**Kick-off: AC servo motor for feed axes**

Our machine-tool customers need an AC servo motor to drive a feed axis, directly or through a gearbox. It needs a built-in holding brake, because some axes are vertical, and built-in speed feedback. Plan for 3,000 a year.

**Ratings**
- 16 N m continuous at standstill, 64 N m peak, 2,000 rpm, from a drive with a 300 V bus.
- This holds in 40 °C air without a fan, with the flange bolted to the machine or to a 450 x 450 x 20 mm aluminium test plate.
- The brake holds at least 20 N m with the power off. The drive gives it 24 V and up to 1.5 A.
- Shaft load: 1,800 N radial at the middle of the shaft end and 600 N axial either way. Bearings last 10,000 h at this load and full speed, and can be replaced.

**Interfaces**
- Pilot 130 j6, 4 mm high; four 14 mm holes on a 215 mm circle; four M10 threads on a 165 mm circle.
- Plain shaft end 28 k6 x 42 mm with an M8 centre thread.
- Power plug: 1 1/4-18 thread, eight contacts, leaving to the right seen from the shaft. Feedback plug: M23, twelve contacts.
- The drive expects 3 V per 1,000 rpm with at most 2 % ripple, three commutation signals from a 15 V supply, and a contact that opens when the winding overheats. Position comes from the machine's own scale.

**Room and surroundings**
- 210 mm square, 330 mm behind the mounting face; the power connector may rise 165 mm above the shaft axis.
- At most 38 kg.
- IP65 against coolant, with gearbox oil standing at the shaft.

We machine, wind and assemble in-house. Outside suppliers offer every common casting, forging, extrusion, sheet-metal, moulding and sintering process, as well as heat treatment, finishing and electronics.

# The design

## What the feed axis asks

Three cases size the motor: 16 N m held at standstill for hours, which is a heat problem; 64 N m for moments; and 1,800 N on the shaft end at 2,000 rpm for 10,000 h, which is 1.2 billion turns.

The mounting face sets the frame. I make it 190 mm square, with the flange's corners cut to a 243 mm circle. From front to rear come flange, front bearing, brake, rotor and stator, rear bearing, and feedback under a cover.

| Choice | Taken | Alternative | Why it loses |
|---|---|---|---|
| Housing | aluminium extrusion, 5.9 kg | cast iron | 15.7 kg for the same shape; the motor reaches 43 kg |
| Magnets | ferrite, 120 mm stack | rare earth, shorter stack | the ferrite motor is already 30 mm inside the length limit |
| Brake | in front, partly inside the coil heads | behind the rear bearing | loses the 17 mm overlap, and puts lining dust and a magnet coil beside the sensors |
| Speed signal | brushless generator | generator with brushes | a 30 mm commutator would run 113,000 km under its brushes |
| Front bearing | 6306 | 6206 | about 5,500 h |

## Torque, and a way out for the heat

The rotor carries 24 ferrite arcs, 10 mm thick, in four rings of six poles. The rings are staggered by 2.5° against cogging, so the 36 stator slots can run straight. The air gap over the band is (105 - 103.4)/2 = 0.8 mm.

Two phases conduct at a time, with 336 conductors. At about 0.36 T they give 336 x 0.36 x 0.12 x 0.0525 = 0.76 N m/A cold. I estimate 0.65 N m/A and 0.54 ohm hot. Then:

- 16 N m takes 16/0.65 = 24.6 A and 24.6² x 0.54 = 330 W.
- With the hot brake's 20 W, and 6.6 W/K shed by frame and plate, the housing warms by 350/6.6 = 53 K. I expect the winding near 125 °C, within class F's 155 °C.
- 64 N m takes about 106 A, as the teeth begin to saturate. At full speed that needs 160 + 106 x 0.54 = 217 V of the 300 V, plus what the winding's inductance takes, which must be worked out before release.

Three thermal switches in series, one on each phase, open at 140 °C.

A glass band 0.4 mm thick holds the magnets. At 2,000 rpm their 1.68 kg pull it with about 540 N over 48 mm², or 11 MPa, where glass banding bears several hundred. Brass end rings and shrunk stainless rings trap its edges.

## Steel stator in an aluminium housing

Aluminium grows away from steel, so the stack is shrunk in with 0.25 mm of interference. With both at 100 °C, 165 x 11e-6 x 80 = 0.15 mm is lost and 0.1 mm stays. I estimate 5 MPa from that, which holds over 3,000 N m without a dowel.

The shrink also closes the housing's front recess and opens the rear one. The flange's spigot is therefore 171.97 mm and the shield's 172.02 mm. Both are transition fits, and they hold pilot, stator and rear bearing in line.

## The shaft under 1,800 N

The load acts 44.5 mm ahead of the front bearing's middle, and the bearings stand 204.5 mm apart. The front one carries 1,800 x 249/204.5 = 2.19 kN, or 2.24 kN with half the rotor's weight. A 6306 rated at 26.7 kN then lasts (26.7/2.24)³ million turns, about 14,000 h.

The rear 6206 is fixed and takes the thrust. With 600 N, the 150 N preload and 0.39 kN radial, its equivalent load is 1.4 kN, for about 21,000 h.

The shaft is weakest in the 29.4 mm relief at the front bearing's shoulder. There 77 N m of bending gives 31 MPa and 64 N m of torque gives 13 MPa, together 38 MPa. Even a notch factor of 4 makes that only 152 MPa, and C45 endures about 250 MPa in rotating bending.

The front bearing floats against a wave spring with 1 mm of room behind it. The housing outgrows the shaft by about 0.2 mm over 80 K. A greased O-ring keeps the outer ring from creeping in the warm flange.

## A brake that ignores shaft movement

Eight springs of 100 N press two linings at a mean radius of 37.5 mm: 800 x 2 x 0.4 x 0.0375 = 24 N m. The brake's own posts set its 0.2 mm gap, and its disc slides on a toothed hub. End play and heat growth don't reach the gap, so it needs no shim.

## Speed and commutation from one ring

A six-pole ring magnet turns inside an 18-slot stator. Three Hall sensors read the same ring where it overhangs the stack. Their signals also tell the sensor board which phases are on their flat tops; the chips that switch these through are not drawn. With 0.5 T, 240 conductors, 12 mm and 2.1 m/s, that gives the 3.0 V at 1,000 rpm that the drive expects. So each coil has 20 turns; 21 would give 3.2 V. I estimate 1 % ripple.

A lug on each lamination ties the teeth to the sensors. Turning the clamped carrier a few degrees sets the commutation.

## Coolant, oil and leads

O-rings seal the joints of flange, shield and cover. Two gaskets at the connector are squeezed from 1.5 to 1.2 mm onto steel stops. Aluminium washers seal the brake and cover screws, and the lip seal faces the gearbox's oil.

The power leads drop through a sleeved hole to the front coil heads and are laced there, clear of the rotor. The earth lead ends on bare metal under the elbow. Seven wires run from the sensor board to the feedback socket.

## How the pieces are made

| Pieces | Material | Process | What it asks of the shape |
|---|---|---|---|
| Flange, rear shield, cover, elbow | aluminium A380 | die-cast, then machined | draft, cored heavy places, 0.5 mm stock on main seats |
| Housing | aluminium 6063-T6 | extruded, sawn, bored, milled, tapped | one section throughout, all steps in the bore turned from the ends |
| Shaft | steel C45 | turned, milled, hardened at the seal, ground | centres, reliefs at shoulders |
| Rotor core | steel S355 | turned from hollow bar, broached | through keyway |
| End rings; band rings | brass C360; stainless 304 | turned from tube | open profiles |
| Bearing retainer | steel S235 | laser-cut, tapped, zinc plated | flat |
| Tacho hub, washer | steel 11SMnPb30 | turned; hub broached | through keyway |
| Tacho carrier | aluminium 6061-T6 | turned from tube, tapped, grooved | groove open at one end |
| Tacho laminations | steel M400-50A | stamped | one flat profile |
| Gaskets | NBR | steel-rule die | simple outline |
| Rating plate | aluminium 1050-H14 | laser-cut | flat |
| Sensor board | FR4 | etched, soldered | round, with an open middle |

I buy the welded stator stack, magnets, bearings, brake, seals, sockets, clamps and fasteners.

## Building it, and changing a bearing

1. Wind and impregnate the stator, and lower it into the housing at 150 °C.
2. Fit elbow and power socket, then pull the leads back through the open front and lace them.
3. Build the rotor, add shield and rear bearing, and guide the unit in from the rear.
4. Put spring, front bearing and brake into the flange on the bench. Release the brake with 24 V so that its disc finds the hub's teeth, and screw the flange on. Press in the seal.
5. Fit and time the feedback, then close the cover.

For a bearing change, the feedback comes out first. Three screws under it, reached from the rear drum, then free the shield from its bearing. The brake's spigot draws the front bearing off with the flange.

## Against the brief

| Target | Verdict |
|---|---|
| 16 N m, 64 N m, 2,000 rpm at 300 V | to be tested, once the inductance's share of the voltage is known |
| Brake 20 N m, 24 V, 1.5 A | met: 24 N m, 1 A |
| Shaft loads, 10,000 h | met for fatigue: 14,000 h at the worse bearing; life of the grease in a hot motor to be tested |
| Replaceable bearings | met: the rear one comes off after shield and circlip, the front one with the flange |
| Mounting face, shaft end, both plugs | met: 14 mm holes on 215 mm, M10 on 165 mm; shaft end 28.01 x 42 mm, inside k6's +0.015/+0.002 mm, with M8; 1 1/4-18 with eight contacts, to the right, and M23 with twelve; the pilot is 4 mm high and drawn at 130.0015 mm, where js6 gives the limits of 130 j6, +0.014/-0.011 mm; about a plain 130 mm it could fall 0.0015 mm below them |
| 210 square, 330 long, 165 above axis | met: 192 over the rating plate's rivets, 300, 149 mm |
| 38 kg | met: 33 kg |
| 3 V per 1,000 rpm, 2 % ripple | open: the sensor board's switching chips must be chosen and drawn, then the signal tested |
| Commutation signals, overheat contact | met: three Hall latches, 120 electrical degrees apart, take 4.5 to 24 V; the switches open at 140 °C |
| IP65, oil at the shaft | to be tested |
| 3,000 a year | processes suit it; not costed |

I accept these weak spots:
- The rating leans on the flange as a heat path. Hung free in still air, I expect only 12 N m.
- Fitting the flange needs 24 V on the brake.
- Two elbow screws sit under its barrel and need a ball-ended driver.

design.py (build123d, millimetres) builds the pieces and their assembly, and ends with product, the parts list, where each made piece names the folder of its shop programs. Its other words: bodies: what moves as one, the first standing still; joins: how the copies of a body hold; joints: a tree, each at 0 in the pose drawn; cables: drawn only; order: each copy with the way it comes from, and how far; show: about six seconds of the product at work; stands: false if it is held, hung or bolted down; mounted: what a wall, door or bench holds; part_of: the larger machine; in_place: wound, tied or threaded where it sits; yearly: how many are made in a year; spec: the ratings, loads, sizes and flows of such a product; drives: what moves each axis; tools: tool points with their payload; tolerances: datums, sizes and fits that matter, by piece. Part 1 of 3:

FILE: design.py
"""Brushless AC servo motor, 190 mm frame, with holding brake and tachogenerator.

Round pieces lie along their own z axis, which points from the shaft end to the rear; y is up.
A name that ends in _AT is a station: the distance behind the flange's mounting face.
A profile is a list of corners (r, z), or (r, z, radius) where the corner is rounded.
"""
import math
from collections import namedtuple
from functools import cache

from build123d import *


# A tapped hole: thread, pitch, length of thread, depth of the tap drill (0: right through), countersink.
Tap = namedtuple("Tap", "d pitch depth drilled sink")

# ---- Frame
FRAME = 190
HALF = FRAME / 2
FACE_HALF = 64  # half the width of a housing face, between the corner recesses
RECESS_R = 12  # leaves room for an M12 washer round each mounting hole
STOCK = 0.5  # left on the castings' machined faces
TIE_X, TIE_Y = 57.5, 77.5
TIES = [(sx * TIE_X, sy * TIE_Y) for sx, sy in ((1, 1), (-1, 1), (-1, -1), (1, -1))]
TIE_HOLE = 9
TIE_TAP = Tap(8, 1.25, 20, 24, 8.6)
SPIGOT_D, SPIGOT_L, SPIGOT_BORE = 172, 7, 163.4
# The shrunk-in stator closes the housing's front recess a little and opens the rear one. The spigots are sized to the recesses
# as they then are, so that both are transition fits and hold pilot, stator bore and rear bearing in line.
FLANGE_SPIGOT_D, SHIELD_SPIGOT_D = SPIGOT_D - 0.03, SPIGOT_D + 0.02
IN_LINE = 0.03  # the position zone of each face that centres the rotor in the stator
SPIGOT_PLAY = 0.1  # of the cover and the brake
CORD, CORD_DEPTH, CORD_WIDTH, CORD_AT = 2, 1.55, 3, 1.5  # O-ring groove in both spigots
SMALL_CORD, SMALL_CORD_DEPTH, SMALL_CORD_WIDTH = 1.5, 1.15, 2.15  # O-ring groove of the cover and the front bearing

# ---- Flange, with the faces of DIN 42948: pilot 130 j6, B5 holes on 215, B14 threads on 165
FLANGE_T, FLANGE_CORNERS = 18, 243
PILOT_D, PILOT_BORE, PILOT_H = 130.0015, 120, 4  # the middle of 130 j6: js6 about it gives the same limits, +0.014 and -0.011
MOUNT_PCD, MOUNT_HOLE = 215, 14
THREAD_PCD, MOUNT_TAP = 165, Tap(10, 1.5, 12, 14.5, 10.6)
ARC_IN, ARC_OUT, WEB, POCKET_DEPTH = 65.8, 84.7, 5.4, 13
WEDGE = [(43.5, 49.5), (51.5, 71)]  # flank of the web that carries an M10 thread
CORNER_POCKET = [(23.5, 88.5, 2.8), (65.8, 88.5, 3), (65.8, 69.2, 8), (52.5, 69.2, 7), (50, 74.8, 4)]
SCREW_SEAT, SCREW_SEAT_D = 10, 13
PAD_R, PAD_D = 72.5, 9  # ejector pads on the webs
MARK_R, MARK_D = 43.5, 7.5  # ejector marks round the seal
PLATEAU, PLATEAU_R, TROUGH = 5.3, 46.5, 8
HUB_PCD, HUB_HOLE = 82, 4.5
BLIND_PCD, BLIND_D, BLIND_DEPTH = 97, 4.5, 6
SEAL_D, SEAL_W, SEAL_AT = 52, 7, 2
SEAL_LIP_D = 47  # the shoulder that the seal stops on
FLANGE_FLOOR, HUB_D, HUB_END_AT = 17, 81, 36
SIDE_CORE_L, SIDE_CORE_R, SIDE_CORE_WALL, CORE_TIP = 58, 87.8, 2.5, 4.5
BACK_PINS = [(49.5, 49.5, 9), (66, 66, 6), (71, 88.5, 6), (88.5, 71, 6), (0, PAD_R, 5.5), (0, 64, 5.5)]  # x, y, diameter

# ---- Bearings: bore, outside, width
FRONT_BEARING, FRONT_BEARING_AT = (30, 72, 19), 14  # 6306, floating
REAR_BEARING, REAR_BEARING_AT = (30, 62, 16), 220  # 6206, fixed
WAVE_OD, WAVE_ID, WAVE_T, WAVE_H = 71.5, 61, 0.8, 3  # 6 high when free
WAVE_AT = FRONT_BEARING_AT - WAVE_H
CREEP_AT = 27.5  # a greased O-ring in the floating seat keeps the outer ring from creeping and knocking when the flange is hot

# ---- Housing
HOUSING_L = 214
SHIELD_AT = FLANGE_T + HOUSING_L
GROOVES, GROOVE_W, GROOVE_DEPTH = (38.25, 49.75, 58.5), 5.5, 5
EXTRUDED_BORE, HEAD_BORE, RECESS_L = 160, 162, 8
EYE_X, EYE_AT, EYE_TAP = -83, 58, Tap(8, 1.25, 13, 16, 9.4)
LEAD_HOLE, LEAD_X = 16, -4
SLEEVE_BORE, SLEEVE_L, SLEEVE_PROUD = 14, 18, 3  # lines the leads' hole
EARTH_X, EARTH_TAP = 8.8, Tap(4, 0.7, 8.5, 10, 0)
BARE_SQUARE, BARE_DEPTH = 42, 0.3  # the connector's seat, milled and left unpainted for the earth lug and the gasket stops
PLATE_L, PLATE_W, PLATE_T, PLATE_R, PLATE_AT = 74, 42, 0.5, 1.5, 182
RIVET_D, RIVET_L, RIVET_HEAD, RIVET_HEAD_H, RIVET_PITCH = 2, 5, 3.5, 1.2, 68  # ISO 8746
RIVET_HOLE, RIVET_DRILLED = 2.3, 6  # in the plate and in the housing

# ---- Stator
# The housing is warmed to 150 C to take the stack. Of the shrink, 0.1 is left with the housing at 100 C: 5 MPa, which holds over 3,000 N m.
STATOR_D, STATOR_BORE, STATOR_SHRINK = 165, 105, 0.25
SHEET, STACK, STACK_AT = 0.5, 120, 82
SLOTS, POLES = 36, 6
SLOT_PITCH = 360 / SLOTS
TOOTH, SLOT_MOUTH, SLOT_NECK, SLOT_IN, SLOT_OUT, SLOT_R = 2.6, 2.6, 53.4, 54.4, 69.5, 2.5
NOTCH_R, NOTCHES = 1.5, 6  # the stack is welded along them
LINER_T, LINER_CUFF, WEDGE_T = 0.25, 3, 0.6  # the cuffs give the 3 mm of creepage that 300 V asks (IEC 60664-1)
COPPER_IN = SLOT_IN + WEDGE_T + 2 * LINER_T
COIL_SPAN = 5 * SLOT_PITCH
HEAD_IN, HEAD_OUT, HEAD_H, HEAD_GAP, TIER = 69.8, 78.5, 8, 3, 8.5
COIL_HALF = STACK / 2 + HEAD_GAP + TIER + HEAD_H
HEADS_AT = STACK_AT + STACK / 2 - COIL_HALF - TIER
PHASE_TURNS = [210 + 2 * k * SLOT_PITCH for k in (-1, 0, 1)]  # where each phase has its ends
PHASE_WAYS = (1, -1, 1)  # the middle phase is connected the other way round
LEAD_R, LEAD_TURNS = 65, [turn + way * SLOT_PITCH / 2 for turn, way in zip(PHASE_TURNS, PHASE_WAYS)]
STAR_R, STAR_TURNS = 58.5, [turn - way * SLOT_PITCH / 2 for turn, way in zip(PHASE_TURNS, PHASE_WAYS)]
THERMAL_L, THERMAL_W, THERMAL_T, THERMAL_R = 14, 6, 3.5, 62
THERMAL_TURNS = [turn + 120 for turn in PHASE_TURNS]  # one switch on each phase
LEAD_D, LACE_W, LACE_T, LACE_TURNS = 2.8, 2.5, 0.8, (-70, -30, 30, 70)  # the leads are laced to the coil heads; degrees to the right of the top

# ---- Rotor
CORE_D, CORE_BORE, CORE_PRESS, CORE_NECK = 82.5, 40, 0.04, 70
# The six arcs of a ring close up foot to foot, and so space each other. They are bonded unmagnetised, in a comb that takes
# the keyway and staggers the rings; the rotor is magnetised after banding.
MAGNET_T, MAGNET_ARC, MAGNET_FOOT, MAGNET_RINGS, STAGGER, BOND = 10, 56, 59.7, 4, 2.5, 0.05
MAGNET_L = STACK / MAGNET_RINGS
MAGNETS_D = CORE_D + 2 * (BOND + MAGNET_T)
END_RING_W, END_RING_STEP, END_RING_PRESS, BAND_SEAT_D = 8, 5.5, 0.1, 99  # the balancing holes in these rings are left out
BAND_T = 0.4
BAND_RING_D, BAND_RING_W, BAND_RING_LIP, BAND_RING_BORE, BAND_RING_PRESS = 102.6, 6, 1, 94, 0.06
CORE_AT, CORE_L = STACK_AT - END_RING_W, STACK + 2 * END_RING_W

# Both ends have 60 degree centres of the form DIN 332-D; a relief is the plain bore between cone and thread: diameter, depth.
END_D, END_L, END_TAP, END_RELIEF = 28, 42, Tap(8, 1.25, 19, 25, 12.2), (8.4, 6)
CENTRE_ANGLE = 60
TIGHT = 0.01  # the middle of a k5 or k6 seat
JOURNAL_D = FRONT_BEARING[0] + TIGHT
BRAKE_SEAT_D, COLLAR_D, COLLAR_W, ABUTMENT_D = 35, 46, 4, 37
TAIL_D, TAIL_AT, TAIL_END_AT, TAIL_TAP, TAIL_RELIEF = 16, 247, 264.5, Tap(6, 1, 16, 21, 9.6), (6.4, 5)
SLIP = 0.02  # off the shaft where a hub slides on
RELIEF_W, RELIEF_DEPTH = 2, 0.3
Key = namedtuple("Key", "w h length sunk d at")  # DIN 6885 A; d: of the shaft; at: its middle
CORE_KEY = Key(12, 8, 50, 5, CORE_BORE, STACK_AT + STACK / 2)
BRAKE_KEY = Key(10, 8, 18, 5, BRAKE_SEAT_D, 59)
TACHO_KEY = Key(5, 5, 12, 3, TAIL_D, 256)
Clip = namedtuple("Clip", "groove t lug b hole wide gap")  # DIN 471
BRAKE_CLIP, REAR_CLIP = Clip(33, 1.5, 5.6, 3.9, 2.5, 4.5, 4.8), Clip(28.6, 1.5, 5, 3.5, 2, 4, 4.2)
CLIP_SLOT = 1.6

# Eight springs of 100 N on two linings at a radius of 37.5, with a friction of 0.4, hold 24 N m: 1.5 times the motor's rated torque.
# Its own posts set its gap, and its disc slides on the hub's teeth, so the rotor's end play and heat growth don't reach the gap.
BRAKE_D, BRAKE_BORE, BRAKE_L, BRAKE_SPIGOT, BRAKE_GAP = 102, 53, 23, 2, 0.2  # the spigot leaves the front bearing 1 mm to float
BRAKE_COIL = (32, 38, 5)  # inner and outer radius, and where it begins
BRAKE_TAP = Tap(4, 0.7, 11, 13, 0)
ARMATURE_T, DISC_D, DISC_T, LINING_BORE, LINING_T, BRAKE_PLATE_T = 4.5, 85, 4, 65, 0.8, 3
POST_PCD, POST_D, POST_END_D, POST_SUNK, POSTS = 93, 6, 4, 10, 4
POST_H = ARMATURE_T + DISC_T + BRAKE_GAP
SPRING_PCD, SPRING_D, SPRING_WIRE, SPRING_L, SPRINGS = 89, 8, 1.25, 18, 8  # 28 long when free
TEETH, TEETH_ROOT_D, TEETH_TIP_D, TOOTH_ROOT, TOOTH_TIP, TEETH_PLAY = 24, 47, 51, 4.2, 2, 0.03
BRAKE_HUB_L, BRAKE_END_AT = 22, 70.5
BRAKE_AT, BRAKE_HUB_AT = HUB_END_AT, BRAKE_END_AT - BRAKE_HUB_L
ARMATURE_AT = BRAKE_AT + BRAKE_L
BRAKE_HEADER_TURN, BRAKE_HEADER_Z, BRAKE_HEADER_SUNK, BRAKE_HEADER_PITCH = 190, 5, 0.6, 3

# ---- Rear shield; its z = 0 lies on the housing
SHIELD_EDGE, SHIELD_SLOPE, SHIELD_BOSS = 4.5, 6.5, 5.5  # thickness in the middle of a side; its back's cone; the screws' seats
LOCK_WASHER = (8.1, 12.7, 2)
DRUM_D, DRUM_BORE, DRUM_FLOOR, DRUM_H = 111, 100, 9, 36
DRUM_SPIGOT_D, DRUM_SPIGOT_L = 106, 5.5
PRY_W, PRY_DEPTH, PRY_R = 8, 1.5, 53.7  # two notches under the cover's rim take a screwdriver
SHIELD_HUB_D, SHIELD_BORE = 71, 52
SEAT_FLOOR = REAR_BEARING_AT + REAR_BEARING[2] - SHIELD_AT
SEAT_MOUTH = SEAT_FLOOR - REAR_BEARING[2] + 0.25  # the outer ring stands proud, so that the retainer clamps it
RETAINER_D, RETAINER_BORE, RETAINER_T, RETAINER_HOLE = 86, 54, 4, 4.5
RETAINER_PCD, RETAINER_TURN, RETAINER_TAP = 74, 75, Tap(4, 0.7, RETAINER_T, 0, 0)
RETAINER_SINK_D, RETAINER_SINK = 8, 3.5  # its screws go in from the drum, so that the shield comes off its bearing; z of their seats
CLAMP_PCD, CLAMP_TURN, CLAMP_TAP = 87, 15, Tap(3, 0.5, 8, 0, 0)
COVER_PCD, COVER_TAP, COVER_HOLE = 92, Tap(4, 0.7, 10.5, 12.5, 0), 4.5
SOCKET_TURN, SOCKET_R, SOCKET_Z, SOCKET_PAD, SOCKET_SEAT = 66, 56, 22.5, 28, 26  # the feedback socket's pad
SOCKET_TAP = Tap(20, 1.5, 11, 0, 0)

# ---- Rear cover; its z = 0 lies on the drum's shoulder
COVER_AT = SHIELD_AT + DRUM_H
COVER_D, COVER_H, COVER_WALL = 110.8, 21, 2.8
COVER_CONE_D, COVER_TOP_D, COVER_TOP, COVER_BUTTON = 82, 68, 30, 2

# ---- Tachogenerator and sensor board
# One slot for each pole and phase, with coils of full pitch and nearly closed mouths, keeps each phase flat well past the 120 electrical
# degrees for which the board picks it: about 1 % of ripple. 0.5 T in the gap, over 12 mm with the ring's overhang, gives 3 V per 1,000 rpm.
TACHO_D, TACHO_BORE, TACHO_SHEETS, TACHO_AT, TACHO_SLOTS = 64, 41, 20, 250, 3 * POLES
TACHO_STACK = TACHO_SHEETS * SHEET
TACHO_TOOTH, TACHO_MOUTH, TACHO_NECK, TACHO_SLOT_IN, TACHO_SLOT_OUT = 3.2, 0.8, 21.3, 22, 27
TACHO_HEAD_IN, TACHO_HEAD_OUT, TACHO_HEAD = 22.8, 29.4, 3.5
LUG_GROOVE, LUG_PLAY, LUG_UNDER = 5, 0.1, 0.2  # a lug on each sheet lies in a groove of the carrier, and clocks the teeth to the Hall sensors
# Hub and ring are equally long and alike at both ends. The ring is magnetised on the hub, with a north pole's middle on the keyway,
# so the pair fits either way round, and the carrier is turned only a few degrees to set the commutation.
TACHO_MAGNET_D, TACHO_MAGNET_BORE, TACHO_HUB_L = 40, 32, 18
END_WASHER, END_WASHER_EDGE = (6.5, 24, 4), 0.8
CARRIER_D, CARRIER_BORE, CARRIER_FOOT_D, CARRIER_FOOT, CARRIER_SUNK, CARRIER_END_AT = 75, 61.5, 80, 3, 1, 264
CARRIER_AT = SHIELD_AT + DRUM_FLOOR - CARRIER_SUNK
CLAMP_D, CLAMP_T, CLAMP_HEEL, CLAMP_RELIEF = 10.4, 1.6, 1.6, 0.4
BOARD_D, BOARD_BORE, BOARD_T, BOARD_HOLE, SPACER = 76, 27, 1.6, 2.7, 3
BOARD_PCD, BOARD_TURN, BOARD_TAP = 69.5, 90, Tap(2.5, 0.45, 7, 8.5, 0)
BOARD_AT = CARRIER_END_AT + SPACER
HALL_R, HALL_TURNS, HALL_PITCH, HALL_HOLE = 21.5, (230, 270, 310), 1.27, 0.75  # 120 electrical degrees apart, each behind a tooth's middle
HALL_AT = TAIL_AT + TACHO_HUB_L - 0.5  # they read the ring where it overhangs the stack
HEADER_R, HEADER_PINS, HEADER_PITCH = 26, 7, 2
TACHO_PAD_R, TACHO_PAD_TURN, TACHO_PAD_PITCH = 26, 170, 2.54

# ---- Power connector; the elbow's z = 0 is its underside, and x points to the socket
ELBOW_AT, ELBOW_SQUARE, ELBOW_PITCH, ELBOW_BASE = 44, 41, 31.5, 3.8
ELBOW_AXIS, ELBOW_TOP, ELBOW_R, ELBOW_BACK, ELBOW_WAIST = 32.2, 50.5, 19, 17, 10.8
ELBOW_NECK, ELBOW_FACE, SQUARE_R = 19, 25, 3
ELBOW_BORE, ELBOW_MOUTH, ELBOW_HOLE = 27.5, 29, 3.4
ELBOW_TAP, BASE_TAP = Tap(3, 0.5, 7.5, 9, 0), Tap(3, 0.5, 7, 9, 0)
GASKET_T, GASKET_FITTED, GASKET_BORE, GASKET_HOLE = 1.5, 1.2, 28.5, 6  # each hole holds a steel stop for the screw to clamp on
SOCKET_HOLE = 3.2
SHELL_D, SHELL_BORE, SHELL_L, SHELL_FLANGE, SHELL_TAIL = 31.75, 28.6, 20.5, 2.4, 6
SHELL_PITCH, SHELL_THREADS, SHELL_THREAD_DEPTH = 25.4 / 18, 9, 0.7  # 1 1/4-18 UNEF, as rings
PIN_D, PIN_R, PIN_SUNK, PIN_FREE, CUP_L = 2.4, 8.2, 7, 9, 5
SIGNAL_L, SIGNAL_TAIL, SIGNAL_CUP, SIGNAL_INSERT_D, SIGNAL_INSERT = 31, 6.5, 2.5, 16, (8.5, 19)  # insert: from, to

LOW = (Align.CENTER, Align.CENTER, Align.MIN)
HIGH = (Align.CENTER, Align.CENTER, Align.MAX)


def tan(degrees):
    return math.tan(math.radians(degrees))


def polar(r, degrees):
    return r * math.cos(math.radians(degrees)), r * math.sin(math.radians(degrees))


def circle_of(diameter, count, turn=0):
    return [polar(diameter / 2, turn + k * 360 / count) for k in range(count)]


def square_of(pitch):
    return [(sx * pitch / 2, sy * pitch / 2) for sx, sy in ((1, 1), (-1, 1), (-1, -1), (1, -1))]


def quartered(corners):
    """A closed outline from the corners of its first quarter."""
    return [(c[0] * u - c[1] * v, c[0] * v + c[1] * u, *c[2:]) for u, v in ((1, 0), (0, 1), (-1, 0), (0, -1)) for c in corners]


def mirrored(corners):
    """A closed outline from its corners above the x axis."""
    return corners + [(c[0], -c[1], *c[2:]) for c in reversed(corners)]


def bend(before, corner, after):
    """Where a rounded corner begins, its middle, and where it ends."""
    tip = Vector(corner[:2])
    if len(corner) == 2 or not corner[2]:
        return [tip]
    a, b = (Vector(before[:2]) - tip).normalized(), (Vector(after[:2]) - tip).normalized()
    half, radius = a.get_angle(b) / 2, corner[2]
    return [tip + a * radius / tan(half), tip + (a + b).normalized() * radius * (1 / math.sin(math.radians(half)) - 1), tip + b * radius / tan(half)]


def outline(corners, plane=Plane.XY):
    """The face within the corners, each rounded by its own radius."""
    if sum(a[0] * b[1] - b[0] * a[1] for a, b in zip(corners, corners[1:] + corners[:1])) < 0:
        corners = corners[::-1]
    bends = [bend(corners[k - 1], corner, corners[(k + 1) % len(corners)]) for k, corner in enumerate(corners)]
    edges = []
    for this, following in zip(bends, bends[1:] + bends[:1]):
        edges += [Edge.make_three_point_arc(*this)] if len(this) == 3 else []
        edges.append(Edge.make_line(this[-1], following[0]))
    return plane * Face(Wire(edges))


def section(profile):
    return outline(profile, Plane.XZ)


def lozenge(length, width, radius):
    """The footprint of a rib or a boss."""
    return outline([(sx * length / 2, sy * width / 2, radius) for sx, sy in square_of(2)])


def drilled(d, depth):
    """A blind hole down from z = 0, with the drill's point."""
    with BuildPart() as hole:
        revolve(section([(0, 1), (d / 2, 1), (d / 2, -depth), (0, -depth - d / 2 / tan(59))]), Axis.Z)
    return hole.part


def tapped(tap):
    """A blind tapped hole down from z = 0."""
    r, core = tap.d / 2, (tap.d - tap.pitch) / 2
    mouth = [(tap.sink / 2, 0), (r, r - tap.sink / 2)] if tap.sink else [(r, 0)]
    with BuildPart() as hole:
        revolve(section([(0, 0), *mouth, (r, -tap.depth), (core, -tap.depth), (core, -tap.drilled), (0, -tap.drilled - core / tan(59))]), Axis.Z)
    return hole.part


def drafted(shape, root, tip, draft):
    """A sketch of the xy plane, drawn out from z = root to z = tip, and narrowing on its way."""
    with BuildPart() as body:
        extrude(shape, abs(tip - root), taper=draft)
    return Pos(0, 0, root) * (body.part if tip > root else body.part.mirror(Plane.XY))


def core_pin(d, depth):
    """It stands on z = 0."""
    with BuildPart() as core:
        revolve(section([(0, 0), (d / 2, 0), (d / 2 - depth * tan(9 / math.sqrt(depth)), depth, d / 8), (0, depth)]), Axis.Z)
    return core.part


def pocket(shape):
    """What a cast pocket takes from the flange's face."""
    with BuildPart() as room:
        add(drafted(shape, -STOCK, POCKET_DEPTH, 3))
        fillet(room.faces().sort_by(Axis.Z)[-1].edges(), 1)
    return room.part


def facing_front(z):
    return Location((0, 0, z), (180, 0, 0))


def spigot_profile(d, way):
    """Spigot and O-ring groove from the joint face at z = 0; way is 1 on the flange, -1 on the shield."""
    r = d / 2
    root = SPIGOT_D / 2 - CORD_DEPTH
    return [(x, way * z) for x, z in [(r, 0), (r, CORD_AT), (root, CORD_AT), (root, CORD_AT + CORD_WIDTH), (r, CORD_AT + CORD_WIDTH), (r, SPIGOT_L - 1),
        (r - 0.5, SPIGOT_L)]]


# ---------------------------------------------------------------- Flange
FLANGE_CAST = [
    (SEAL_LIP_D / 2 - STOCK, SEAL_AT + SEAL_W - STOCK), (SEAL_D / 2 - STOCK - 0.3, SEAL_AT + SEAL_W - STOCK), (SEAL_D / 2 - STOCK, SEAL_AT - 0.3),
    (30.5, SEAL_AT - 0.3, 1), (33, PLATEAU, 1.5), (PLATEAU_R, PLATEAU), (PILOT_BORE / 2 - 1, TROUGH, 1.5), (PILOT_BORE / 2, -PILOT_H - STOCK),
    (PILOT_D / 2 + 0.3, -PILOT_H - STOCK), (PILOT_D / 2 + STOCK, -STOCK), (88, -STOCK), (88, FLANGE_T + STOCK),
    (SPIGOT_D / 2 + STOCK + 0.2, FLANGE_T + STOCK), (SPIGOT_D / 2 + STOCK, FLANGE_T + SPIGOT_L + STOCK), (SPIGOT_BORE / 2 + 0.3, FLANGE_T + SPIGOT_L + STOCK),
    (SPIGOT_BORE / 2 - 0.2, FLANGE_FLOOR, 1.5), (63, FLANGE_FLOOR, 2), (60, TROUGH + 4, 2), (HUB_D / 2 + 0.5, PLATEAU + 4.2, 1.5),
    (HUB_D / 2 - 0.3, HUB_END_AT + STOCK),
    (FRONT_BEARING[1] / 2 - 0.3, HUB_END_AT + STOCK), (FRONT_BEARING[1] / 2 - 0.9, WAVE_AT + STOCK, 0.8), (SEAL_LIP_D / 2 - STOCK + 0.15, WAVE_AT + STOCK)]
FLANGE_FACE = [(PILOT_BORE / 2 - 1, -PILOT_H), (PILOT_D / 2 - 0.5, -PILOT_H), (PILOT_D / 2, -PILOT_H + 0.5), (PILOT_D / 2, 0), (FLANGE_CORNERS / 2 + 1, 0)]
SEAL_SEAT = [(SEAL_D / 2 + 0.4, SEAL_AT - 0.8), (SEAL_D / 2, SEAL_AT + 0.4), (SEAL_D / 2, SEAL_AT + SEAL_W), (SEAL_LIP_D / 2, SEAL_AT + SEAL_W),
    (SEAL_LIP_D / 2, WAVE_AT + 1)]
FRONT_SEAT = [(FRONT_BEARING[1] / 2 + 0.5, HUB_END_AT), (FRONT_BEARING[1] / 2, HUB_END_AT - 0.5), (FRONT_BEARING[1] / 2, WAVE_AT),
    (SEAL_LIP_D / 2 - 1, WAVE_AT)]
FLANGE_SPIGOT = [(r, FLANGE_T + z) for r, z in spigot_profile(FLANGE_SPIGOT_D, 1)]
CREEP_GROOVE_D = FRONT_BEARING[1] + 2 * SMALL_CORD_DEPTH


def flange_outline():
    with BuildSketch() as shape:
        Rectangle(FRAME, FRAME)
        Circle(FLANGE_CORNERS / 2, mode=Mode.INTERSECT)
        fillet(shape.vertices(), 5)
    return shape.sketch


def arc_pocket_outline():
    (x0, y0), (x1, y1) = WEDGE
    with BuildSketch() as shape:
        Circle(ARC_OUT)
        Circle(ARC_IN, mode=Mode.SUBTRACT)
        Polygon((WEB / 2, y0 - 5), (x0, y0 - 5), (x0, y0 - 1), (x1, y1), (x1, HALF), (WEB / 2, HALF), align=None, mode=Mode.INTERSECT)
        fillet(shape.vertices(), 2.2)
    return shape.sketch


def eightfold(shape):
    """A shape of the flange's second octant on both sides of each diagonal."""
    return [copy.rotate(Axis.Z, 90 * k) for copy in (shape, shape.mirror(Plane.YZ)) for k in range(4)]


def flange_front_cores():
    """Pins that lead the holes round the seal."""
    return [Pos(x, y, PLATEAU - STOCK) * core_pin(d - 0.3, depth) for pcd, d, depth in ((HUB_PCD, HUB_HOLE, 12), (BLIND_PCD, BLIND_D, BLIND_DEPTH))
        for x, y in circle_of(pcd, 4)]


@cache
def flange_back_cores():
    """They take the heavy places out from the back."""
    back = FLANGE_T + STOCK
    with BuildSketch() as side:
        with Locations((0, HALF - SIDE_CORE_WALL)):
            Rectangle(SIDE_CORE_L, 15, align=(Align.CENTER, Align.MAX))
        Circle(SIDE_CORE_R, mode=Mode.SUBTRACT)
        fillet(side.vertices(), 1.5)
    cores = [drafted(side.sketch, back, CORE_TIP, 2.5)]
    cores += [facing_front(back) * Pos(x, -y) * core_pin(d, back - CORE_TIP) for x, y, d in BACK_PINS]
    cores.append(Pos(0, HUB_PCD / 2) * facing_front(HUB_END_AT + STOCK) * core_pin(HUB_HOLE - 0.4, 11))
    return [core.rotate(Axis.Z, 90 * k) for core in cores for k in range(4)]


@cache
def flange_casting():
    with BuildPart() as casting:
        add(drafted(flange_outline(), FLANGE_T + STOCK, -STOCK, 1))
        Cylinder(87.5, 3 * FLANGE_T, mode=Mode.SUBTRACT)
        revolve(section(FLANGE_CAST), Axis.Z)
        # Bosses for the brake's screws and the blind holes, and eight ribs from hub to spigot
        with Locations(*[(x, y, PLATEAU + 2) for x, y in circle_of(HUB_PCD + 0.8, 4)]):
            Cone(5.2, 4.4, HUB_END_AT + STOCK - PLATEAU - 2, align=LOW)
        with PolarLocations(61, 8, 22.5):
            add(drafted(lozenge(45, 3.8, 0), TROUGH + 1, FLANGE_T + 4, 2))
        with PolarLocations(BLIND_PCD / 2 - 1.5, 4):
            add(drafted(lozenge(12, 8.4, 4), TROUGH + 0.5, FLANGE_T - 2, 2))
        # Pads that close the M10 holes off from the inside
        with PolarLocations(THREAD_PCD / 2 - 3, 4, 45):
            add(drafted(lozenge(7, 11, 2), FLANGE_FLOOR - 1, FLANGE_FLOOR + 2, 5))
        # Pockets in the face, a screw's seat in each corner pocket, ejector pads and ejector marks
        add(eightfold(pocket(arc_pocket_outline())) + eightfold(pocket(outline(CORNER_POCKET))), mode=Mode.SUBTRACT)
        with Locations(*[(x, y, SCREW_SEAT) for x, y in TIES], *[(y, x, SCREW_SEAT) for x, y in TIES]):
            Cone(SCREW_SEAT_D / 2, SCREW_SEAT_D / 2 + 0.2, POCKET_DEPTH - SCREW_SEAT + 1, align=LOW)
        with Locations(*[(x, y, 2) for x, y in circle_of(2 * PAD_R, 4)]):
            Cone(PAD_D / 2, PAD_D / 2 + 0.5, POCKET_DEPTH - 1, align=LOW)
        with Locations((0, 0, PLATEAU + 0.2)):
            with PolarLocations(MARK_R, 4, 45):
                Cylinder(MARK_D / 2, 1, align=HIGH, mode=Mode.SUBTRACT)
        # Cored leads for the holes
        with Locations((0, 0, -STOCK)):
            with PolarLocations(MOUNT_PCD / 2, 4, 45):
                Cone(MOUNT_HOLE / 2 - 0.3, MOUNT_HOLE / 2 - 1, FLANGE_T + 2 * STOCK, align=LOW, mode=Mode.SUBTRACT)
            with PolarLocations(THREAD_PCD / 2, 4, 45):
                Cone(3.9, 3.2, MOUNT_TAP.drilled, align=LOW, mode=Mode.SUBTRACT)
        with Locations(*[(x, y, SCREW_SEAT) for x, y in TIES]):
            Cone(TIE_HOLE / 2 - 0.3, TIE_HOLE / 2 - 0.75, FLANGE_T + STOCK - SCREW_SEAT, align=LOW, mode=Mode.SUBTRACT)
        add(flange_front_cores() + flange_back_cores(), mode=Mode.SUBTRACT)
    return casting.part


def make_flange():
    rim = FLANGE_CORNERS / 2 + 1
    with BuildPart() as flange:
        add(flange_casting())
        revolve(section([*FLANGE_FACE, (rim, -9), (FLANGE_FACE[0][0], -9)]), Axis.Z, mode=Mode.SUBTRACT)
        revolve(section([(0, SEAL_SEAT[0][1]), *SEAL_SEAT, (0, SEAL_SEAT[-1][1])]), Axis.Z, mode=Mode.SUBTRACT)
        revolve(section([(rim, FLANGE_T), *FLANGE_SPIGOT, (60, FLANGE_T + SPIGOT_L), (60, HUB_END_AT), *FRONT_SEAT, (0, WAVE_AT), (0, 50), (rim, 50)]),
            Axis.Z, mode=Mode.SUBTRACT)
        with Locations((0, 0, CREEP_AT)):
            Cylinder(CREEP_GROOVE_D / 2, SMALL_CORD_WIDTH, align=LOW, mode=Mode.SUBTRACT)
        with PolarLocations(MOUNT_PCD / 2, 4, 45):
            Hole(MOUNT_HOLE / 2, FLANGE_T + 1)
        with Locations(*TIES):
            Hole(TIE_HOLE / 2, FLANGE_T + 1)
        with PolarLocations(HUB_PCD / 2, 4):
            Hole(HUB_HOLE / 2, HUB_END_AT + 1)
        with Locations(facing_front(0)):
            with PolarLocations(THREAD_PCD / 2, 4, 45):
                add(tapped(MOUNT_TAP), mode=Mode.SUBTRACT)
        with Locations(facing_front(PLATEAU)):
            with PolarLocations(BLIND_PCD / 2, 4):
                add(drilled(BLIND_D, BLIND_DEPTH), mode=Mode.SUBTRACT)
    return flange.part


# ---------------------------------------------------------------- Housing
def frame_corners(grooved):
    """The outline of housing and shield: four faces between recessed corners."""
    grooves = []
    for middle in GROOVES if grooved else ():
        near, far = middle - GROOVE_W / 2, middle + GROOVE_W / 2
        grooves += [(HALF, near, 0.6), (HALF - GROOVE_DEPTH, near, 1), (HALF - GROOVE_DEPTH, far, 1), (HALF, far, 0.6)]
    side = grooves + [(HALF, FACE_HALF, 1.2)]
    return quartered(side + [(FACE_HALF, FACE_HALF, RECESS_R)] + [(y, x, r) for x, y, r in reversed(side)])


STATOR_SEAT = STACK_AT - FLANGE_T
RIVETS_AT = (PLATE_AT - RIVET_PITCH / 2, PLATE_AT + RIVET_PITCH / 2)
# From the rear: the shield's recess, a lead-in, and the stator's seat down to its shoulder
HOUSING_REAR = [(SPIGOT_D / 2 + 0.6, HOUSING_L), (SPIGOT_D / 2, HOUSING_L - 1.2), (SPIGOT_D / 2, HOUSING_L - RECESS_L),
    (STATOR_D / 2 + 0.5, HOUSING_L - RECESS_L), (STATOR_D / 2 + 0.5, STATOR_SEAT + STACK + 3), ((STATOR_D - STATOR_SHRINK) / 2, STATOR_SEAT + STACK + 1),
    ((STATOR_D - STATOR_SHRINK) / 2, STATOR_SEAT), (HEAD_BORE / 2, STATOR_SEAT)]
HOUSING_FRONT = [(SPIGOT_D / 2 + 0.6, 0), (SPIGOT_D / 2, 1.2), (SPIGOT_D / 2, RECESS_L), (STATOR_D / 2, RECESS_L), (STATOR_D / 2, STATOR_SEAT - 5),
    (HEAD_BORE / 2, STATOR_SEAT - 3)]


def make_housing():
    seat = Location((0, HALF - BARE_DEPTH, ELBOW_AT - FLANGE_T), (-90, 0, 0))
    with BuildPart() as housing:
        extrude(outline(frame_corners(True)), HOUSING_L)
        revolve(section([(0, 0), *HOUSING_FRONT, *reversed(HOUSING_REAR), (0, HOUSING_L)]), Axis.Z, mode=Mode.SUBTRACT)
        with Locations(facing_front(0), (0, 0, HOUSING_L)):
            with Locations(*TIES):
                add(tapped(TIE_TAP), mode=Mode.SUBTRACT)
        with BuildSketch(seat):
            RectangleRounded(BARE_SQUARE, BARE_SQUARE, SQUARE_R)
        extrude(amount=BARE_DEPTH, mode=Mode.SUBTRACT)
        with Locations(seat):
            with Locations(*square_of(ELBOW_PITCH)):
                add(tapped(BASE_TAP), mode=Mode.SUBTRACT)
            with Locations((EARTH_X, 0)):
                add(tapped(EARTH_TAP), mode=Mode.SUBTRACT)
            with Locations((LEAD_X, 0)):
                CounterSinkHole(LEAD_HOLE / 2, LEAD_HOLE / 2 + 0.5, 20, 90)
        with Locations(*[Location((0, HALF, station - FLANGE_T), (-90, 0, 0)) for station in RIVETS_AT]):
            add(drilled(RIVET_D, RIVET_DRILLED), mode=Mode.SUBTRACT)
        with Locations(Location((EYE_X, FACE_HALF, EYE_AT - FLANGE_T), (-90, 0, 0))):
            add(tapped(EYE_TAP), mode=Mode.SUBTRACT)
    return housing.part


def make_rating_plate():
    with BuildPart() as plate:
        with BuildSketch():
            RectangleRounded(PLATE_W, PLATE_L, PLATE_R)
            with GridLocations(0, RIVET_PITCH, 1, 2):
                Circle(RIVET_HOLE / 2, mode=Mode.SUBTRACT)
        extrude(amount=PLATE_T)
    return plate.part


# ---------------------------------------------------------------- Rear shield and cover
def shield_back(r):
    return SHIELD_EDGE + (HALF - r) * tan(SHIELD_SLOPE)


DRUM_TOP, RECESS_CAST = DRUM_H + DRUM_SPIGOT_L, DRUM_FLOOR - CARRIER_SUNK + STOCK
SHIELD_CAST = [
    (SHIELD_BORE / 2 - STOCK, RECESS_CAST), (CARRIER_FOOT_D / 2 - STOCK - 0.2, RECESS_CAST), (CARRIER_FOOT_D / 2 - STOCK, DRUM_FLOOR),
    (DRUM_BORE / 2 - 0.4, DRUM_FLOOR, 0.8), (DRUM_BORE / 2 + 0.4, DRUM_TOP + STOCK), (DRUM_SPIGOT_D / 2 + STOCK, DRUM_TOP + STOCK),
    (DRUM_SPIGOT_D / 2 + STOCK + 0.15, DRUM_H + STOCK), (DRUM_D / 2 - 0.1, DRUM_H + STOCK), (DRUM_D / 2 + 0.4, shield_back(DRUM_D / 2), 1),
    (88, shield_back(88)), (88, -STOCK),
    (SPIGOT_D / 2 + STOCK + 0.2, -STOCK), (SPIGOT_D / 2 + STOCK, -SPIGOT_L - STOCK), (SPIGOT_BORE / 2 + 0.3, -SPIGOT_L - STOCK),
    (SPIGOT_BORE / 2 - 0.2, 2.2, 1.5),
    (DRUM_D / 2, DRUM_FLOOR - 4), (SHIELD_HUB_D / 2 + 0.3, DRUM_FLOOR - 4, 1.5), (SHIELD_HUB_D / 2 - 0.3, SEAT_MOUTH - STOCK),
    (REAR_BEARING[1] / 2 - 0.3, SEAT_MOUTH - STOCK),
    (REAR_BEARING[1] / 2 - 0.8, SEAT_FLOOR - STOCK, 0.8), (SHIELD_BORE / 2 - STOCK + 0.3, SEAT_FLOOR - STOCK)]
SHIELD_SPIGOT = spigot_profile(SHIELD_SPIGOT_D, -1)
REAR_SEAT = [(REAR_BEARING[1] / 2 + 0.5, SEAT_MOUTH), (REAR_BEARING[1] / 2, SEAT_MOUTH + 0.5), (REAR_BEARING[1] / 2, SEAT_FLOOR),
    (SHIELD_BORE / 2, SEAT_FLOOR), (SHIELD_BORE / 2, DRUM_FLOOR + 1)]
DRUM_R, DRUM_ROOT, DRUM_GROOVE = (DRUM_SPIGOT_D - SPIGOT_PLAY) / 2, DRUM_SPIGOT_D / 2 - SMALL_CORD_DEPTH, DRUM_H + 1.2
DRUM_SPIGOT = [(DRUM_R - 0.4, DRUM_TOP), (DRUM_R, DRUM_TOP - 0.8), (DRUM_R, DRUM_GROOVE + SMALL_CORD_WIDTH), (DRUM_ROOT, DRUM_GROOVE + SMALL_CORD_WIDTH),
    (DRUM_ROOT, DRUM_GROOVE), (DRUM_R, DRUM_GROOVE), (DRUM_R, DRUM_H)]
RETAINER_HOLES = circle_of(RETAINER_PCD, 3, RETAINER_TURN)
SOCKET_PLACE = Rot(0, 0, SOCKET_TURN) * Location((SOCKET_R, 0, SOCKET_Z), (0, 90, 0))


def shield_inner_cores():
    """Pins that hollow the cover's posts and lead the retainer's holes."""
    posts = [Pos(x, y, 0) * core_pin(6.4, DRUM_TOP - COVER_TAP.drilled - 3) for x, y in circle_of(COVER_PCD + 5, 4)]
    return posts + [Pos(x, y, SEAT_MOUTH - STOCK) * core_pin(RETAINER_HOLE - 0.3, 12) for x, y in RETAINER_HOLES]


def shield_outer_cores():
    """Pins that lead the cover's holes and the seats of the retainer's screws."""
    leads = [Pos(x, y) * facing_front(DRUM_TOP + STOCK) * core_pin(3.1, 9) for x, y in circle_of(COVER_PCD, 4)]
    return leads + [Pos(x, y) * facing_front(DRUM_FLOOR + STOCK) * core_pin(RETAINER_SINK_D - 0.3, DRUM_FLOOR - RETAINER_SINK) for x, y in RETAINER_HOLES]


@cache
def shield_casting():
    with BuildPart() as casting:
        add(drafted(outline(frame_corners(False)), -STOCK, SHIELD_BOSS + 1, 1.5))
        revolve(section([(0, -1), (87.5, -1), (87.5, shield_back(87.5)), (120, shield_back(120)), (120, 8), (0, 8)]), Axis.Z, mode=Mode.SUBTRACT)
        revolve(section(SHIELD_CAST), Axis.Z)
        with Locations(*[(x, y, 2) for x, y in TIES]):
            Cone(6.3, 6.15, SHIELD_BOSS - 2, align=LOW)
        with Locations(*[(x, y, -STOCK) for x, y in TIES]):
            Cone(TIE_HOLE / 2 - 0.7, TIE_HOLE / 2 - 0.3, SHIELD_BOSS + STOCK, align=LOW, mode=Mode.SUBTRACT)
        # Inside: bosses for the retainer's and the clamps' screws, and six ribs
        with Locations(*[(x, y, SEAT_MOUTH - STOCK) for x, y in RETAINER_HOLES]):
            Cone(4.3, 4.7, DRUM_FLOOR - 3 - SEAT_MOUTH + STOCK, align=LOW)
        with Locations(*[(x, y, RETAINER_SINK - 3) for x, y in circle_of(RETAINER_PCD + 1, 3, RETAINER_TURN)]):
            Cone(5.7, 6, DRUM_FLOOR - RETAINER_SINK, align=LOW)
        with Locations(*[(x, y, DRUM_FLOOR - 3) for x, y in circle_of(CLAMP_PCD, 3, CLAMP_TURN)]):
            Cone(3.5, 3.8, CLAMP_TAP.depth - 3, align=HIGH)
        with PolarLocations(58.5, 6, CLAMP_TURN):
            add(drafted(lozenge(49, 3.4, 0), DRUM_FLOOR - 3.5, 1, 2))
        # In the drum: posts for the cover's screws, and the pad for the feedback socket
        with PolarLocations(COVER_PCD / 2 + 1, 4):
            add(drafted(lozenge(11.4, 9.4, 4.5), DRUM_FLOOR - 1, DRUM_TOP + STOCK, 1.2))
        with PolarLocations(0, 1, SOCKET_TURN):
            add(drafted(outline(mirrored([(DRUM_BORE / 2 - 1, SOCKET_PAD / 2), (SOCKET_R + STOCK + 0.5, SOCKET_PAD / 2, 2)])), DRUM_FLOOR - 2,
                DRUM_H + STOCK, 1))
        with PolarLocations(PRY_R + PRY_W / 2, 2):
            add(drafted(lozenge(PRY_W, PRY_W, 1.5), DRUM_H + STOCK + 0.1, DRUM_H - PRY_DEPTH, 4), mode=Mode.SUBTRACT)
        add(shield_inner_cores() + shield_outer_cores(), mode=Mode.SUBTRACT)
    return casting.part


def make_rear_shield():
    recess = CARRIER_FOOT_D / 2
    with BuildPart() as shield:
        add(shield_casting())
        revolve(section([(120, 0), *SHIELD_SPIGOT, (60, -SPIGOT_L), (60, SEAT_MOUTH), *REAR_SEAT, (0, DRUM_FLOOR + 1), (0, -20), (120, -20)]), Axis.Z,
            mode=Mode.SUBTRACT)
        revolve(section([(0, DRUM_FLOOR - CARRIER_SUNK), (recess, DRUM_FLOOR - CARRIER_SUNK), (recess, DRUM_TOP), *DRUM_SPIGOT, (70, DRUM_H), (70, 50),
            (0, 50)]), Axis.Z, mode=Mode.SUBTRACT)
        with Locations(*TIES):
            Hole(TIE_HOLE / 2, SHIELD_BOSS + 1)
        with Locations(*[(x, y, DRUM_FLOOR) for x, y in RETAINER_HOLES]):
            CounterBoreHole(RETAINER_HOLE / 2, RETAINER_SINK_D / 2, DRUM_FLOOR - RETAINER_SINK, DRUM_FLOOR - SEAT_MOUTH + 1)
        with Locations(*[(x, y, DRUM_FLOOR) for x, y in circle_of(CLAMP_PCD, 3, CLAMP_TURN)]):
            Hole(CLAMP_TAP.d / 2, CLAMP_TAP.depth + 1)
        with Locations(*[(x, y, DRUM_TOP) for x, y in circle_of(COVER_PCD, 4)]):
            add(tapped(COVER_TAP), mode=Mode.SUBTRACT)
        with Locations(SOCKET_PLACE):
            Cylinder(SOCKET_SEAT / 2, 3, align=LOW, mode=Mode.SUBTRACT)
            Cylinder(SOCKET_TAP.d / 2, SOCKET_TAP.depth, align=HIGH, mode=Mode.SUBTRACT)
    return shield.part


COVER_CAST = [
    (0, COVER_TOP + COVER_BUTTON), (7, COVER_TOP + COVER_BUTTON, 2), (9.5, COVER_TOP, 2), (COVER_TOP_D / 2, COVER_TOP, 3), (COVER_CONE_D / 2, COVER_H, 1),
    (COVER_D / 2 - 0.4, COVER_H, 2.5), (COVER_D / 2, -STOCK),
    (DRUM_SPIGOT_D / 2 - 0.3, -STOCK), (COVER_D / 2 - COVER_WALL - 0.5, COVER_H - COVER_WALL, 1.2), (COVER_CONE_D / 2 - 1.5, COVER_H - COVER_WALL, 3),
    (COVER_TOP_D / 2 - 1.5, COVER_TOP - COVER_WALL, 1.5), (0, COVER_TOP - COVER_WALL)]
COVER_MOUTH = [(DRUM_SPIGOT_D / 2 + 0.5, 0), (DRUM_SPIGOT_D / 2, 1), (DRUM_SPIGOT_D / 2, DRUM_SPIGOT_L), (COVER_PCD / 2 - 7, DRUM_SPIGOT_L)]


@cache
def cover_casting():
    with BuildPart() as casting:
        revolve(section(COVER_CAST), Axis.Z)
        with PolarLocations(COVER_PCD / 2 + 1.6, 4):
            add(drafted(lozenge(12.6, 9.4, 4.5), COVER_H - 1.5, DRUM_SPIGOT_L - STOCK, 2))
        with Locations(*[(x, y, DRUM_SPIGOT_L - STOCK) for x, y in circle_of(COVER_PCD, 4)]):
            Cone(COVER_HOLE / 2 - 0.2, COVER_HOLE / 2 - 0.75, COVER_H - DRUM_SPIGOT_L + STOCK, align=LOW, mode=Mode.SUBTRACT)
    return casting.part


def make_rear_cover():
    with BuildPart() as cover:
        add(cover_casting())
        revolve(section([(60, -2), (60, 0), *COVER_MOUTH, (COVER_MOUTH[-1][0], -2)]), Axis.Z, mode=Mode.SUBTRACT)
        with PolarLocations(COVER_PCD / 2, 4):
            Hole(COVER_HOLE / 2, COVER_H + 1)
    return cover.part


def make_retainer():
    with BuildPart() as retainer:
        with BuildSketch():
            Circle(RETAINER_D / 2)
            Circle(RETAINER_BORE / 2, mode=Mode.SUBTRACT)
            with PolarLocations(RETAINER_PCD / 2, 3):
                Circle(RETAINER_TAP.d / 2, mode=Mode.SUBTRACT)
        extrude(amount=RETAINER_T)
    return retainer.part


# ---------------------------------------------------------------- Power connector
ELBOW_DRAFT = 0.7
PINS = [(0, 0)] + circle_of(2 * PIN_R, 7, -74)
SIGNAL_PINS = circle_of(12, 9) + circle_of(4.4, 3, 60)


def elbow_block(x0, x1, z0, z1, half, along, radius):
    """A block of the elbow, drafted both ways from the parting at y = 0, with its outer edges along one axis rounded."""
    with BuildPart() as block:
        with Locations(Plane.XZ.location):
            add([drafted(outline([(x0, z0), (x1, z0), (x1, z1), (x0, z1)]), 0, way * half, ELBOW_DRAFT) for way in (1, -1)])
        fillet([e for e in block.edges().filter_by(along) if abs(e.center().Y) > half - 0.1], radius)
    return block.part


def mouth_outline():
    """Round below and squarer above, which evens out the wall; x points down."""
    r = ELBOW_MOUTH / 2
    return outline(mirrored([(r, r, r - 1), (-r, r, 7)]))


@cache
def elbow_cores():
    """The two slides' cores, which meet inside the elbow: the upright one and the one behind the socket."""
    with BuildPart() as upright:
        revolve(section([(0, -1), (ELBOW_BORE / 2, -1), (ELBOW_BORE / 2 - 0.9, ELBOW_TOP - 3.5, 2), (0, ELBOW_TOP - 3.5)]), Axis.Z)
    with BuildPart() as lying:
        with Locations(Location((0, 0, ELBOW_AXIS), (0, 90, 0))):
            add(drafted(mouth_outline(), ELBOW_FACE + 1, 0, 2))
    return upright.part, lying.part


@cache
def elbow_casting():
    top, half, low = ELBOW_TOP, ELBOW_SQUARE / 2, -STOCK - 0.2
    lean = ELBOW_R * tan(ELBOW_DRAFT)
    barrel = [(0, top), (ELBOW_R, top - lean, 2), (ELBOW_R, ELBOW_AXIS - ELBOW_R + lean, ELBOW_R - 1), (0, ELBOW_AXIS - ELBOW_R)]
    barrel += [(-c[0], *c[1:]) for c in reversed(barrel[1:-1])]
    plan = mirrored([(-ELBOW_BACK, 0), (-ELBOW_BACK + 0.2, ELBOW_WAIST + 0.7, 1.5), (-ELBOW_WAIST, ELBOW_WAIST + 0.7, 3.5), (-ELBOW_WAIST + 0.15, ELBOW_R, 1),
                     (ELBOW_WAIST - 0.15, ELBOW_R), (ELBOW_WAIST, ELBOW_WAIST + 0.7, 2.5), (ELBOW_NECK + 0.4, ELBOW_WAIST + 0.7), (ELBOW_NECK + 0.6, 0)])
    plan = plan[:8] + plan[9:-1]
    roof = [(0, top), (ELBOW_R, top - lean, 2), (ELBOW_R, 1), (-ELBOW_R, 1), (-ELBOW_R, top - lean, 2)]
    with BuildPart() as casting:
        extrude(outline(plan), top + 1)
        extrude(outline(roof, Plane.YZ), half, both=True, mode=Mode.INTERSECT)
        extrude(outline(barrel, Plane.YZ), ELBOW_NECK + 1)
        add(elbow_block(-half, half, low, ELBOW_BASE + 0.2, half, Axis.Z, 2.5))
        add(elbow_block(ELBOW_NECK - 0.2, ELBOW_FACE + STOCK + 0.2, ELBOW_AXIS - half - 0.2, ELBOW_AXIS + half + 0.2, half, Axis.X, 3))
        add(elbow_cores(), mode=Mode.SUBTRACT)
    return casting.part


def make_elbow():
    mouth = Location((ELBOW_FACE, 0, ELBOW_AXIS), (0, 90, 0))
    with BuildPart() as elbow:
        add(elbow_casting())
        split(bisect_by=Plane.XY)
        split(bisect_by=Plane.YZ.offset(ELBOW_FACE), keep=Keep.BOTTOM)
        with Locations(*square_of(ELBOW_PITCH)):
            Cylinder(ELBOW_HOLE / 2, ELBOW_BASE + 1, align=LOW, mode=Mode.SUBTRACT)
        with Locations(mouth):
            with Locations(*square_of(ELBOW_PITCH)):
                add(tapped(ELBOW_TAP), mode=Mode.SUBTRACT)
    return elbow.part


def flange_square(bore, hole):
    with BuildSketch() as shape:
        RectangleRounded(ELBOW_SQUARE, ELBOW_SQUARE, SQUARE_R)
        Circle(bore / 2, mode=Mode.SUBTRACT)
        with Locations(*square_of(ELBOW_PITCH)):
            Circle(hole / 2, mode=Mode.SUBTRACT)
    return shape.sketch


def make_gasket():
    with BuildPart() as gasket:
        extrude(flange_square(GASKET_BORE, GASKET_HOLE), GASKET_T)
    return gasket.part


# The power socket: its z = 0 lies on the gasket, and the plug comes from +z.
SHELL_END, INSERT_D = SHELL_FLANGE + SHELL_L, 24
INSERT_FACE = SHELL_END - PIN_SUNK - PIN_FREE

def make_socket_flange():
    with BuildPart() as flange:
        extrude(flange_square(ELBOW_BORE, SOCKET_HOLE), SHELL_FLANGE)
        add(rib(ELBOW_BORE, 0), mode=Mode.SUBTRACT)
    return flange.part


def rib(d, z):
    """It holds one part of a socket in a groove of the next."""
    return Pos(0, 0, z) * ring(d - 1, d + 1, 1.5)


def make_socket_shell():
    r, bore = SHELL_D / 2, SHELL_BORE / 2
    with BuildPart() as groove:
        revolve(section(mirrored([(r - SHELL_THREAD_DEPTH, SHELL_PITCH / 8), (r, SHELL_PITCH / 8 + SHELL_THREAD_DEPTH * tan(30))])), Axis.Z)
    with BuildPart() as shell:
        revolve(section([(INSERT_D / 2, -SHELL_TAIL), (ELBOW_BORE / 2, -SHELL_TAIL), (ELBOW_BORE / 2, SHELL_FLANGE), (r + 0.8, SHELL_FLANGE),
            (r + 0.8, SHELL_FLANGE + 1.5), (r - 0.6, SHELL_FLANGE + 1.5), (r - 0.6, SHELL_FLANGE + 2.5), (r, SHELL_FLANGE + 3), (r, SHELL_END - 3.5),
            (r - 0.4, SHELL_END - 3), (r - 0.4, SHELL_END, 0.4), (bore, SHELL_END, 0.3), (bore, INSERT_FACE), (INSERT_D / 2, INSERT_FACE)]), Axis.Z)
        with Locations(*[(0, 0, SHELL_FLANGE + 4.2 + k * SHELL_PITCH) for k in range(SHELL_THREADS)]):
            add(groove.part, mode=Mode.SUBTRACT)
        with Locations((0, 0.5 - bore, INSERT_FACE)):
            Box(2.2, 2, SHELL_END - INSERT_FACE - 1.5, align=LOW)  # the key
        Cylinder(r + 1, 3 * SHELL_L, mode=Mode.INTERSECT)
        add(rib(ELBOW_BORE, 0))
        add(rib(INSERT_D, 2 - SHELL_TAIL), mode=Mode.SUBTRACT)
    return shell.part


def contact_insert(d, z0, z1, pins, pin):
    with BuildPart() as insert:
        with BuildSketch(Plane.XY.offset(z0)):
            Circle(d / 2)
            with Locations(*pins):
                Circle(pin / 2, mode=Mode.SUBTRACT)
        extrude(amount=z1 - z0)
        add(rib(d, z0 + 2))
    return insert.part


def contact_pins(pins, d, cup_d, cup_l, z0, z1, tip):
    """Round-nosed pins through an insert from z0 to z1, with a solder cup behind it and a barb in front."""
    with BuildPart() as pin:
        revolve(section([(0, z0 - cup_l), (cup_d / 2, z0 - cup_l), (cup_d / 2, z0), (d / 2, z0), (d / 2, z1), (d / 2 + 0.3, z1), (d / 2, z1 + 0.8),
            (d / 2, tip, 0.45 * d), (0, tip)]), Axis.Z)
    with BuildPart() as contacts:
        with Locations(*pins):
            add(pin.part)
    return contacts.part


def make_socket_insert():
    return contact_insert(INSERT_D, -SHELL_TAIL, INSERT_FACE, PINS, PIN_D)


def make_socket_pins():
    return contact_pins(PINS, PIN_D, 3.6, CUP_L, -SHELL_TAIL, INSERT_FACE, SHELL_END - PIN_SUNK)


# The feedback socket, M23 x 1 with an M20 x 1.5 tail
def make_signal_shell():
    r, bore, face = SOCKET_TAP.d / 2, SIGNAL_INSERT_D / 2, SIGNAL_INSERT[1]
    with BuildPart() as shell:
        revolve(section([(bore, -SIGNAL_TAIL), (r - 0.5, -SIGNAL_TAIL), (r, 0.5 - SIGNAL_TAIL), (r, 0), (12.5, 0), (12.5, 4, 0.5), (10.6, 4),
            (10.6, face + 2), (11.5, face + 2.5), (11.5, SIGNAL_L - 0.5), (11, SIGNAL_L), (9.5, SIGNAL_L), (9.5, face), (bore, face)]), Axis.Z)
        with Locations((0, 13.5, 0), (0, -13.5, 0)):
            Box(20, 4, 4, align=LOW, mode=Mode.SUBTRACT)  # spanner flats
        with Locations((9.4, 0, face)):
            Box(1.8, 1.6, 11, align=LOW)  # the key
        add(rib(SIGNAL_INSERT_D, SIGNAL_INSERT[0] + 2), mode=Mode.SUBTRACT)
    return shell.part


def make_signal_insert():
    return contact_insert(SIGNAL_INSERT_D, *SIGNAL_INSERT, SIGNAL_PINS, 1)


def make_signal_pins():
    return contact_pins(SIGNAL_PINS, 1, 1.6, SIGNAL_CUP, *SIGNAL_INSERT, SIGNAL_L - 5)


LUG_T, LUG_REACH, LUG_H = 0.8, 7.5, 10


def make_earth_lug():
    """A ring lug bent up at a right angle."""
    with BuildPart() as lug:
        with BuildSketch():
            Circle(4)
            Rectangle(LUG_REACH, 4.4, align=(Align.MIN, Align.CENTER))
            Circle(2.15, mode=Mode.SUBTRACT)
        extrude(amount=LUG_T)
        with BuildSketch():
            with Locations((LUG_REACH, 0)):
                Circle(2.4)
        extrude(amount=LUG_H)
        with Locations((LUG_REACH, 0, LUG_H)):
            Hole(1.6, LUG_H - 3)
    return lug.part


# ---------------------------------------------------------------- Stator
def slot_half(r, inset=0):
    """Half a slot's width at the radius r, between teeth with parallel flanks."""
    return r * tan(SLOT_PITCH / 2) - (TOOTH / 2 + inset) / math.cos(math.radians(SLOT_PITCH / 2))


def slot_room(start, inset):
    end = SLOT_OUT - inset
    return mirrored([(start, slot_half(start, inset)), (end, slot_half(end, inset), SLOT_R - inset)])


SLOT = mirrored([(STATOR_BORE / 2 - 1.5, SLOT_MOUTH / 2), (SLOT_NECK, SLOT_MOUTH / 2), (SLOT_IN, slot_half(SLOT_IN)), (SLOT_OUT, slot_half(SLOT_OUT), SLOT_R)])


def make_stator_core():
    # A welded stack of 240 laminations as one solid
    with BuildPart() as core:
        with BuildSketch():
            Circle(STATOR_D / 2)
            Circle(STATOR_BORE / 2, mode=Mode.SUBTRACT)
            with PolarLocations(0, SLOTS, SLOT_PITCH / 2):
                add(outline(SLOT), mode=Mode.SUBTRACT)
            with PolarLocations(STATOR_D / 2, NOTCHES):
                Circle(NOTCH_R, mode=Mode.SUBTRACT)
        extrude(amount=STACK)
    return core.part


def make_slot_liner():
    """Its edges fold over the wires and lap each other right across the slot, under the wedge."""
    # The two laps are one double wall
    with BuildPart() as liner:
        with BuildSketch():
            add(outline(slot_room(SLOT_IN + WEDGE_T, 0.02)))
            add(outline(slot_room(COPPER_IN, LINER_T)), mode=Mode.SUBTRACT)
        extrude(amount=STACK / 2 + LINER_CUFF, both=True)
    return liner.part


def make_slot_wedge():
    top = SLOT_IN + WEDGE_T
    with BuildPart() as wedge:
        extrude(outline(mirrored([(SLOT_NECK + 0.05, SLOT_MOUTH / 2), (SLOT_IN, slot_half(SLOT_IN, 0.05)), (top, slot_half(top, 0.05))])),
            STACK / 2 + LINER_CUFF, both=True)
    return wedge.part


def coil_head_outline():
    """The arc over the yoke, from one leg round past the other phases' legs to the other leg."""
    reach = COIL_SPAN / 2 + 0.36 * SLOT_PITCH
    with BuildSketch() as head:
        Circle(HEAD_OUT)
        Circle(HEAD_IN, mode=Mode.SUBTRACT)
        Polygon((0, 0), polar(100, -reach), polar(100, reach), align=None, mode=Mode.INTERSECT)
        fillet(head.vertices().group_by(lambda v: round(math.hypot(v.X, v.Y)))[-1], 4)
    return head.sketch
